We need a busbar for the panel builders who buy our wiring accessories. They still join the supply terminals of breakers on a DIN rail with wire loops, which is slow and easy to get wrong. I want a three-pole insulated fork busbar that feeds 12 modules in one go, in the order L1, L2, L3 and repeat. Plan on 200,000 a year.

It carries 80 A per phase at 230/400 V, 50 Hz, all day, and should waste no more than 6 W with 80 A running end to end in all three phases. Impulse rating is 4.5 kV. Between phases, keep to the 5.5 mm through air and 6.3 mm over surfaces that we work to. It has to survive a 15 kA fault behind a current-limiting 80 A fuse. Insulation must be V-0. The terminals sit at 17.8 mm pitch in one straight row, have M6 screws, and take a fork up to 12 mm wide and 1.5 mm thick. They are also the bar's only support, so keep it under 160 g. It mustn't stick out past the twelve modules (213.6 mm), and there's room for 35 mm of height to the fork tips and 22 mm front to back. Fitters push one end in first, with up to 150 N, and pull it off by the insulation just as hard. Expect it to warm by up to 40 K in use.

With the board's cover off, a finger coming from the front shouldn't reach live metal. The rating has to be printed on the front, on a strip at least 8 mm tall. We're an extrusion and stamping shop. Our dies make one piece a stroke and can't squeeze edges, and we can't bend strip tighter inside than 0.8 of its thickness.

## Design

**1. What sets the sizes**

Three needs pull against each other.
- **Loss:** 6 W over three phases at 80 A allows 6 / (3 × 80²) = 0.31 milliohm per phase when warm. This sets the copper section.
- **Insulation:** 5.5 mm in air and 6.3 mm over surfaces must hold where conductors cross, not only along straight runs.
- **Hands:** 150 N at one end lands on about three forks, so 50 N each. The same pull must not strip the insulation off live metal.

**2. Three spines on edge, side by side**

Each phase is one comb: a spine with four forks, 53.4 mm apart. The spine is 1.5 × 10.8 mm, or 16.0 mm² after its foot is chamfered. At 80 A that is 5 A/mm².

- 160 mm of spine gives 0.0172 × 160 / 16 = 0.17 milliohm. Necks and forks bring it to about 0.22.
- A 10 mm² spine would give about 0.32 milliohm cold, which is already over the limit.
- A 25 mm² spine would add about 40 g over three phases and break the mass limit.

Stacking the spines in one plane takes 3 × 10.8 = 32.4 mm before any insulation or fork, so it fails the 35 mm height. Laid flat side by side, they take the same 32.4 mm of depth and fail the 22 mm. On edge at 5.8 mm pitch, they fit a trough 15.6 mm deep.

**3. The fork row stands over the middle spine**

All forks must end in one plane. Over the rear spine, that would need three different combs and one step of 11.6 mm. Over the middle spine, L2 is flat, and L1 and L3 each step 5.8 mm. They are then the same piece, turned end for end: two dies instead of three.

The step slopes 65° from vertical and has inside radii of 1.2 mm, which is our limit of 0.8 thicknesses. The fork is flat for 10.1 mm below its tip. With 50 N on a fork, the neck sees 50 × 5.8 / (11.2 × 1.5² / 6) = about 69 MPa, which half-hard copper takes; one fork taking all 150 N sees three times that.

**4. Keeping the outer spines back from the open ends**

With straight necks, an outer spine would end 1.5 mm from the end of the insulation. The necks therefore run 1.7 mm askew while they cross, which moves the spine to 3.2 mm inside. About 16 mm² of copper remains in the skewed part.

**5. Forks that enter easily and stay apart**

- Forks are 11.8 mm wide, which leaves 6.0 mm between neighbours. At the full 12 mm, 0.2 mm of play on both combs would take the gap to 5.4 mm.
- The slot is 6.4 mm wide for an M6 screw, 7.2 mm deep, and widens toward a rounded mouth.
- Prongs are 2.7 mm wide, or 1.8 thicknesses, so they punch cleanly. They taper to tips coined down to 1.05 mm as a lead-in.

**6. Barbs that hold the copper without screws or glue**

The insulation is a three-channel trough in PC-ABS V0 with 1 mm walls. Each divider carries an arrow head. Its barbs slope at 40° to let a spine in, then catch flat over the spine's top edge, by 0.7 mm on the outer spines and 0.4 mm from each side on the middle one.

- **Going in:** if one wall took all the movement, its strain would be 1.5 × 1 × 0.65 / 11.2² = 0.8%, for a moment only.
- **Pulling off:** 50 N on one 41.8 mm bay of an outer comb is 1.2 N/mm. At a 2.5 mm lever, that puts about 18 MPa in the divider.

Whole barbs would be held open by the necks and catch poorly, so they are notched at all twelve. The inner notches are 11.6 mm long for 11.2 mm necks. They also set the pitch and lock the combs lengthwise. They leave 0.2 mm beside each neck, but its root radii reach up into them and cut the play to about 0.11 mm each way. At a comb's two end necks that would be too little for 40 K: over 80 mm, plastic then outgrows copper by about 0.19 mm. The notches there are therefore 12 mm long, which leaves 0.31 mm.

Cross ribs leave each spine 1.6 mm of room and low floor ridges guide its foot, so the forks stay in line.

**7. A front shield on a slanted web, and caps on the ends**

The shield rises to 8.6 mm below the fork tips, 3.4 mm higher than the trough's rims. A lip stiffens its top. A recess with 9.2 mm of flat height takes the print. The web leaves the space behind the shield open, so the section has no closed hollow. The rear wall also has a bead and a 0.4 mm step.

The last forks stand only 1.2 mm inside the profile's ends, so a cap covers each end up to the shield's height. Its 1 mm plate stands 0.2 mm off the sawn face, and 0.4 mm above the underside, so that a fitter's push lands on the profile. Its tongue snaps under the barbs of the middle channel, where L2 leaves 19 mm free, and a stub in a notch of its own keeps it from sliding out. The cap is symmetrical, so one piece fits both ends.

**8. Making the pieces**

- **Profile, 200,000 a year:** extruded, sawn to 210 mm, then notched with one stroke in each channel. Moulding would need slides to free barbs that run the full length. Extrusion asks for one constant section, near-even walls and rounded corners.
- **Straight comb, 200,000 a year:** stamped flat from copper ETP strip.
- **Cranked comb, 400,000 a year:** stamped from the same copper, with two die stations that bend all four necks. There is a 3.9 mm flat between the bends.
- Both combs get their tips and spine feet coined in a second press, since the die can't do it. Burrs come off so that they don't scrape the insulation.
- **End cap, 400,000 a year:** moulded for us in PC-ABS V0. The mould opens to both sides of the tongue, so it needs no slides.
- Nothing is bought in except strip, compound and the end caps.

**9. Order of assembly**

1. Blow the chips out of the notched profile.
2. Press the straight comb into the middle channel first, while both dividers are free to spread.
3. Press an end cap into each end of the same channel, before the outer forks stand over it.
4. Press a cranked comb into the rear channel, one module toward one end.
5. Turn the second cranked comb end for end and press it into the front channel, one module toward the other end.
6. Gauge the fork row, then test continuity and high voltage between phases.

**10. Check against the brief**

| Target | Verdict |
|---|---|
| Within 213.6 mm long, 35 high, 22 deep | Met: 212.4 mm with the end caps, 31 and 19.7 mm |
| Under 160 g | Met: about 106 g of copper and 33 g of plastic |
| 12 modules in the order L1, L2, L3 | Met: three combs of four forks, set one module apart |
| Terminals at 17.8 mm, fork up to 12 × 1.5 mm, M6 | Met: 11.8 × 1.5 mm, slot 6.4 mm, if the strip has no plus tolerance |
| 6 W at most | Met by calculation: 3 × 80² × 0.22 milliohm = 4.2 W cold, about 5.2 W at 80 °C |
| 5.5 mm through air | Forks met: 5.6 mm even with 0.2 mm of play on both combs. Crossing neck to middle spine met by calculation: 6.30 mm seated, and 5.90 mm if the middle comb alone is clamped 0.4 mm high, enough to absorb some scatter in the bends. A step 0.5 mm lower in the outer necks would take off 0.5 × sin 65° = 0.45 mm and miss there, at 5.45 mm, so the drawing must keep it within 0.4 mm |
| 6.3 mm over surfaces | About 6.3 mm over a divider's head with a comb lifted against its barb; no margin, to be measured; if short, the ridges must rise |
| 4.5 kV impulse | To be tested |
| 15 kA behind the fuse | Not shown: the necks alone would yield, so the trough's share has to be worked out; then to be tested |
| 150 N push and pull | Push met by calculation where three forks share it: 69 MPa in copper. If the end fork takes it all on entering, it sees about 207 MPa, near yield: a harder temper that still takes the bends has to be found, then to be tested. Pull to be tested: the divider sees only 18 MPa if three bays share the load and it spreads along the barb, but 54 MPa, about where PC-ABS yields, if one bay takes it all. Also, the necks' root radii meet the notch edges first, and as the divider bends it leans away from the outer spine and the barb loses some of its overlap. Stiffer dividers have to be designed first |
| 80 A all day, 40 K of warming | 40 K met by calculation in the notches: it takes 0.19 mm of play at each comb's two end necks, and the 12 mm notches there leave (12 − 11.2) / 2 − 0.09 = 0.31 mm on a seated comb; the inner ones need only 0.06 mm and leave about 0.11 mm. The actual rise is to be tested, and so is the fit when warm with a comb clamped high, as its radii then reach further into the notches |
| V-0 insulation | To be confirmed for the compound: its V-0 rating must hold at 1 mm and below, and some grades reach it only at 1.5 mm |
| No finger contact from the front | To be tested on the devices: the shield closes the gap only where terminals take 8.6 mm of fork. The buyer has to give their depth; if it is less, the shield must be taller |
| Print strip of 8 mm | Met: 9.2 mm. The print itself isn't in the model or the steps above yet, and must be added |

**Weak spots still open**
- **Fault:** if the fuse lets through a 7 kA peak, neighbouring spines push apart with 2 × 10⁻⁷ × 7,000² / 0.0058 = 1,690 N/m, or 90 N per fork pitch. On the necks alone, at a lever of about 16 mm, that is some 340 MPa and past yield, so the trough has to share it. Without the fuse they would fail. If the trough can't carry its share, necks or walls must be stiffened, or a fuse with less let-through agreed with the buyer.
- **Feed fork:** its two prongs total 8.1 mm², so 80 A is about 10 A/mm² over a short length clamped in the terminal. The 80 A test must measure its heat.
- **Ends:** the caps shield the last forks from fingers and earthed metal at the side, but only up to their top edge. Over that edge it is 1.2 + 0.2 + 1 = 2.4 mm from the fork to the cap's outer face, so earthed metal there must stay 3.5 mm off the cap. Whether the boards allow that is a question for the buyer.
- **Notch ends:** only the two inner notches hold a comb lengthwise. They bear on about 1 mm² and would crush at roughly 55 N. An end cap has one such notch, so it would pull out at about 27 N. The brief gives no lengthwise load, so we need one to size them.
- **Shield edge:** it is 1 mm thick and stands about 8 mm above its web, so a hard sideways knock can damage it and bare live metal. If a knock test breaks it, it must be thicker.

design.py (build123d, millimetres) builds the pieces and their assembly, and ends with product, the parts list, where each made piece names the folder of its shop programs. Its other words: bodies: what moves as one, the first standing still; joins: how the copies of a body hold; order: each copy with the way it comes from, and how far; stands: false if it is held, hung or bolted down; mounted: what a wall, door or bench holds; part_of: the larger machine; yearly: how many are made in a year; spec: the ratings, loads, sizes and flows of such a product; tools: tool points with their payload.

FILE: design.py
"""Three-pole insulated fork busbar: 12 modules, 16 mm2, 80 A, 230/400 V."""
from math import cos, isclose, radians, tan

from build123d import *


LENGTH = 210
POLES = 3
FORKS = 4  # on each comb

# Standard comb fork for modular devices: 12 wide less 0.2 of play, with a slot that clears an M6 screw
MODULE = 17.8
STRIP = 1.5
FORK_W = 11.8
SLOT_W, SLOT_DEPTH = 6.4, 7.2
FLARE = 0.3  # of the slot's mouth, a side
TAPER_H, TAPER_W, TAPER_R = 2.2, 1.1, 6  # the prongs narrow toward their tips
TIP_R = 0.8
COIN, COIN_H = 0.15 * STRIP, 1.7  # lead-in on each face of a tip

# Combs; heights from the spine's lower edge
COMB_H = 30
SPINE_H = 10.8  # gives 16 mm2 of copper
NECK_W, NECK_H = 11.2, 20  # from there the neck widens to the standard fork
END_GAP = 3.2  # from the profile's end to the nearest spine and the foot of its neck
CORNER_R = STRIP / 2  # at the necks' roots and the spine's ends
FOOT_COIN, FOOT_COIN_H = 0.4, 0.5  # leads the spine past the barbs and clears the trough's corner
CRANK_Z, CRANK_ANGLE = 17.3, 65  # middle and slope of the step in the outer necks
BEND_R = 1.2
SKEW_ZS = 14, 18  # between these, the outer necks run askew and carry their spine away from the open end

# Profile; heights from its underside, x to the middle of a wall
WALL = 1
INSIDE_R, BLEND_R = 0.5, 0.3
TROUGH_H = 19
CHANNEL_PITCH = 5.8
SEAT_W = STRIP + 0.1  # the room of a comb between ribs, guides and walls
GUIDE_R = 0.6  # ridges on the floor, beside each spine's foot
RIB_Z, RIB_T, RIB_R = 7, 1.3, 0.4
RIDGE_Z, RIDGE_R = 14.4, 0.5  # where the two barbs of a divider meet
HEAD_W, HEAD_GAP = 5.4, 0.7  # the arrow heads overhang all three spines, and almost meet over the middle one
BARB_T, BARB_ANGLE, BARB_R = 0.9, 40, 0.15
CATCH_Z = WALL + SPINE_H + 0.4  # the barbs' flat undersides
NOTCH_L = NECK_W + 0.4  # the barbs are notched for each neck; the inner notches lock the combs lengthwise
END_NOTCH_L = NECK_W + 0.8  # at each comb's end necks, where warm plastic outgrows copper the most
STEP, STEP_Z = 0.4, 4.2  # the rear wall steps outward at its foot
BEAD_Z, BEAD_R = 7.4, 1.5  # on the rear wall, as proud as the step
SHIELD_X, SHIELD_Z, SHIELD_H = 11.2, 0.4, 22
BAND_Z, BAND_H = 9.6, 10  # recessed by one step, for the rating
LIP = 0.8
WEB_Z, WEB_T, WEB_ANGLE = 12.4, 1.2, 40

# End caps; a tongue in the middle channel holds each, and a stub on it stands in a notch
CAP_W, CAP_GAP = 16, 0.2  # the gap is to the profile's sawn end
TONGUE_L, STUB_L = 14, 5

FORK_PITCH = POLES * MODULE
FORK_YS = [(i - (FORKS - 1) / 2) * FORK_PITCH for i in range(FORKS)]
COMB_L = (FORKS - 1) * FORK_PITCH + FORK_W
SPINE_L = (FORKS - 1) * FORK_PITCH + NECK_W
CRANK_RISE = CHANNEL_PITCH / tan(radians(CRANK_ANGLE))
SKEW = MODULE + (SPINE_L - LENGTH) / 2 + END_GAP
SPINES = [(side * CHANNEL_PITCH, side * (MODULE - SKEW)) for side in (-1, 0, 1)]  # the middles of L1, L2 and L3
WALL_X = CHANNEL_PITCH + (SEAT_W + WALL) / 2
RIB_W = CHANNEL_PITCH - SEAT_W
STANDING = (Align.CENTER, Align.MIN)


def bent_wall(points, thickness, radius):
    """A section of even thickness with round ends, along a middle line with rounded corners."""
    with BuildSketch(mode=Mode.PRIVATE) as section:
        with BuildLine():
            FilletPolyline(*points, radius=radius)
            offset(amount=thickness / 2)
        make_face()
    return section.sketch


def head_section():
    """An arrow head: two barbs that slope on top and catch square underneath."""
    barb_z = RIDGE_Z - HEAD_W * tan(radians(BARB_ANGLE))
    barbs = bent_wall([(-HEAD_W, barb_z), (0, RIDGE_Z), (HEAD_W, barb_z)], BARB_T, RIDGE_R)
    with BuildSketch(mode=Mode.PRIVATE) as head:
        add(barbs)
        with Locations((0, CATCH_Z)):
            Rectangle(HEAD_W, TROUGH_H, align=STANDING, mode=Mode.INTERSECT)
        fillet([v for v in head.vertices() if isclose(abs(v.X), HEAD_W / 2)], BARB_R)
    return head.sketch


def dividers_section():
    """Both dividers, each with its cross rib and arrow head."""
    head, x = head_section(), CHANNEL_PITCH / 2
    with BuildSketch(mode=Mode.PRIVATE) as dividers:
        with Locations((x, RIDGE_Z / 2)):
            Rectangle(WALL, RIDGE_Z - WALL)
        with Locations((x, RIB_Z)):
            RectangleRounded(RIB_W, RIB_T, RIB_R)
        with Locations(((HEAD_GAP + HEAD_W) / 2, 0)):
            add(head)
        fillet([v for v in dividers.vertices() if isclose(abs(v.X - x), WALL / 2, abs_tol=0.001)], BLEND_R)
        mirror(about=Plane.YZ)
    return dividers.sketch


def make_extrusion():
    """The insulator as sawn: a trough of three channels, and a finger shield on a slanted web."""
    half, top = WALL / 2, TROUGH_H + WALL
    web_span = SHIELD_X - STEP - WALL_X
    trough = bent_wall([(WALL_X, top), (WALL_X, half), (-WALL_X - STEP, half), (-WALL_X - STEP, STEP_Z),
                        (-WALL_X, STEP_Z + 2 * STEP), (-WALL_X, top)], WALL, INSIDE_R + half)
    dividers = dividers_section()
    with BuildPart() as extrusion:
        with BuildSketch(Plane.XZ) as section:
            # Rear bead, and the trough with its flat rims
            with Locations((-WALL_X - half - STEP + BEAD_R, BEAD_Z)):
                Circle(BEAD_R)
            split(bisect_by=Plane.YZ.offset(-WALL_X), keep=Keep.BOTTOM)
            add(trough)
            split(bisect_by=Plane.XZ.offset(-TROUGH_H))
            fillet(section.vertices().group_by(Axis.Y)[-1], BLEND_R)
            # Dividers, blended into the floor, and a guide under each rib's tip
            add(dividers)
            fillet([v for v in section.vertices() if v.Y < 2 * WALL and abs(v.X) < CHANNEL_PITCH], BLEND_R)
            with Locations((0, WALL)), GridLocations(CHANNEL_PITCH, 0, 2, 1), GridLocations(RIB_W - 2 * GUIDE_R, 0, 2, 1):
                Circle(GUIDE_R)
            # Shield with its lip and recessed band
            with Locations((SHIELD_X, SHIELD_Z + SHIELD_H / 2)):
                SlotOverall(SHIELD_H, WALL, rotation=90)
            with Locations((SHIELD_X - LIP / 2, SHIELD_Z + SHIELD_H - half)):
                SlotCenterToCenter(LIP, WALL)
            with Locations(Location((SHIELD_X - half, BAND_Z), 90)):
                Trapezoid(BAND_H + WALL, STEP, 45, align=STANDING)
            with Locations(Location((SHIELD_X + half, BAND_Z), 90)):
                Trapezoid(BAND_H, STEP, 45, align=STANDING, mode=Mode.SUBTRACT)
            # Web
            with Locations((WALL_X + web_span / 2, WEB_Z)):
                SlotOverall(web_span / cos(radians(WEB_ANGLE)) + half, WEB_T, rotation=WEB_ANGLE)
        extrude(amount=LENGTH / 2, both=True)
    return extrusion.part


def make_profile():
    """The insulator, its barbs notched for the twelve necks and the two end caps."""
    extrusion = make_extrusion()
    with BuildPart() as profile:
        add(extrusion)
        with BuildSketch(Plane.XY.offset(CATCH_Z)):
            with Locations(*SPINES), GridLocations(0, FORK_PITCH, 1, FORKS - 2):
                Rectangle(SEAT_W, NOTCH_L)
            with Locations(*SPINES), GridLocations(0, (FORKS - 1) * FORK_PITCH, 1, 2):
                Rectangle(SEAT_W, END_NOTCH_L)
            with GridLocations(0, LENGTH - TONGUE_L, 1, 2):
                Rectangle(SEAT_W, STUB_L + 0.4)
        extrude(amount=RIDGE_Z - CATCH_Z, mode=Mode.SUBTRACT)
    return profile.part


def fork_outline(skew):
    """One neck with its two prongs; the neck's foot is moved sideways by skew."""
    rows = [(SPINE_H, skew, NECK_W), (SKEW_ZS[0], skew, NECK_W), (SKEW_ZS[1], 0, NECK_W), (NECK_H, 0, NECK_W),
            (COMB_H - SLOT_DEPTH, 0, FORK_W), (COMB_H - TAPER_H, 0, FORK_W), (COMB_H, 0, FORK_W - 2 * TAPER_W)]
    with BuildSketch(mode=Mode.PRIVATE) as fork:
        Polygon(*[(middle + side * width / 2, z) for side in (1, -1) for z, middle, width in rows[::side]], align=None)
        with Locations((0, COMB_H)):
            SlotOverall(2 * SLOT_DEPTH, SLOT_W, rotation=90, mode=Mode.SUBTRACT)
            Polygon((-SLOT_W / 2, -TAPER_H), (SLOT_W / 2, -TAPER_H), (SLOT_W / 2 + FLARE, 0), (-SLOT_W / 2 - FLARE, 0),
                    align=None, mode=Mode.SUBTRACT)
        fillet(fork.vertices().group_by(Axis.Y)[-2], TAPER_R)
        fillet(fork.vertices().group_by(Axis.Y)[-1], TIP_R)
    return fork.sketch


def comb(section, spine_x=0, skew=0):
    """A spine with four forks, cut from strip of the given section; the forks stand on x = 0."""
    fork = fork_outline(skew)
    with BuildPart() as part:
        # The strip, with lead-ins coined on both faces of the tips and of the spine's foot
        with BuildSketch(Plane.XZ):
            add(section)
            for side in (-1, 1):
                with Locations((side * STRIP / 2, COMB_H)):
                    Polygon((0, 0), (-side * COIN, 0), (0, -COIN_H), align=None, mode=Mode.SUBTRACT)
                with Locations((spine_x + side * STRIP / 2, 0)):
                    Polygon((0, 0), (-side * FOOT_COIN, 0), (0, FOOT_COIN_H), align=None, mode=Mode.SUBTRACT)
        extrude(amount=LENGTH / 2, both=True)
        with BuildSketch(Plane.YZ) as outline:
            with Locations((skew, 0)):
                Rectangle(SPINE_L, SPINE_H, align=STANDING)
            with GridLocations(FORK_PITCH, 0, FORKS, 1):
                add(fork)
            fillet([v for v in outline.vertices() if v.Y < SPINE_H + CORNER_R], CORNER_R)
        extrude(amount=CHANNEL_PITCH + STRIP, both=True, mode=Mode.INTERSECT)
    return part.part


def make_straight_comb():
    """L2, in the middle channel."""
    return comb(Rectangle(STRIP, COMB_H, align=STANDING))  # straight necks


def make_cranked_comb():
    """L1 in the rear channel and, turned end for end, L3 in the front one."""
    middle_line = [(-CHANNEL_PITCH, 0), (-CHANNEL_PITCH, CRANK_Z - CRANK_RISE / 2), (0, CRANK_Z + CRANK_RISE / 2), (0, COMB_H)]
    return comb(bent_wall(middle_line, STRIP, BEND_R + STRIP / 2), -CHANNEL_PITCH, SKEW)


def make_end_cap():
    """A plate just past the profile's end, here at y = 0, with a tongue for the middle channel; it fits both ends."""
    with BuildPart() as cap:
        with BuildSketch(Plane.YZ):
            with Locations((-CAP_GAP, 0)):
                Rectangle(CAP_GAP + TONGUE_L, SPINE_H, align=(Align.MIN, Align.MIN))
            with Locations((TONGUE_L / 2, 0)):
                Rectangle(STUB_L, RIDGE_Z - WALL, align=STANDING)
        extrude(amount=STRIP / 2, both=True)
        chamfer(cap.edges().filter_by(Axis.Y).group_by(Axis.Z)[0], FOOT_COIN)
        with BuildSketch(Plane.XZ.offset(CAP_GAP)):
            with Locations((0, SHIELD_Z + SHIELD_H / 2 - WALL)):
                RectangleRounded(CAP_W, SHIELD_H, INSIDE_R + WALL)
        extrude(amount=WALL)
    return cap.part


if __name__ == "__main__":
    profile, straight_comb, cranked_comb = make_profile(), make_straight_comb(), make_cranked_comb()
    end_cap = make_end_cap()
    assembly = Compound(children=[
        Location((0, 0, 0)) * profile,  # Profile-1
        Location((0, -MODULE, WALL)) * cranked_comb,  # Cranked comb-1
        Location((0, 0, WALL)) * straight_comb,  # Straight comb-1
        Location((0, MODULE, WALL), (0, 0, 180)) * cranked_comb,  # Cranked comb-2
        Location((0, -LENGTH / 2, WALL)) * end_cap,  # End cap-1
        Location((0, LENGTH / 2, WALL), (0, 0, 180)) * end_cap,  # End cap-2
    ])

COMBS = ["Straight comb-1", "Cranked comb-1", "Cranked comb-2"]  # L2, L1, L3
PRESSED = [COMBS[0], "End cap-1", "End cap-2", *COMBS[1:]]  # in this order, as the outer forks stand over the caps' tongues
product = {
    "name": "Three-pole insulated fork busbar, 12 modules, 80 A",
    "yearly": 200000,
    "pieces": {
        "Profile": {"folder": "profile", "material": "PC-ABS V0", "finish": "#dcdce0 plastic"},
        "Straight comb": {"folder": "straight_comb", "material": "copper ETP", "finish": "copper"},
        "Cranked comb": {"folder": "cranked_comb", "material": "copper ETP", "finish": "copper"},
        "End cap": {"folder": "end_cap", "material": "PC-ABS V0", "finish": "#dcdce0 plastic"},
    },
    "bodies": {"bar": ["Profile-1", *PRESSED]},
    # The barbs snap shut over each spine and each cap's tongue; the necks and the caps' stubs stand in notches
    "joins": [[copy, "Profile-1", "snap"] for copy in PRESSED],
    "stands": False,
    "mounted": COMBS,  # in use, the breakers' terminals hold the forks
    "part_of": "distribution board",
    "order": [{"put": ["Profile-1"]}, *[{"put": [copy], "from": [0, 0, 1], "travel": COMB_H + 5} for copy in PRESSED]],
    "spec": {"volts": 400, "amps": 80, "hz": 50, "bil_kv": 4.5, "grams": 138,
             "watts_lost": 5.2,  # warm, with 80 A from end to end in each phase
             "ka": 15,  # prospective, and only behind a current-limiting 80 A fuse
             "size": [LENGTH + 2 * (CAP_GAP + WALL), 20, WALL + COMB_H],
             "mates": [[copy, "comb fork"] for copy in COMBS],
             "swap": {"pull": [0, 0, -1], "grip": "Profile-1", "release": "terminal screws", "live": False, "tools": True}},
}
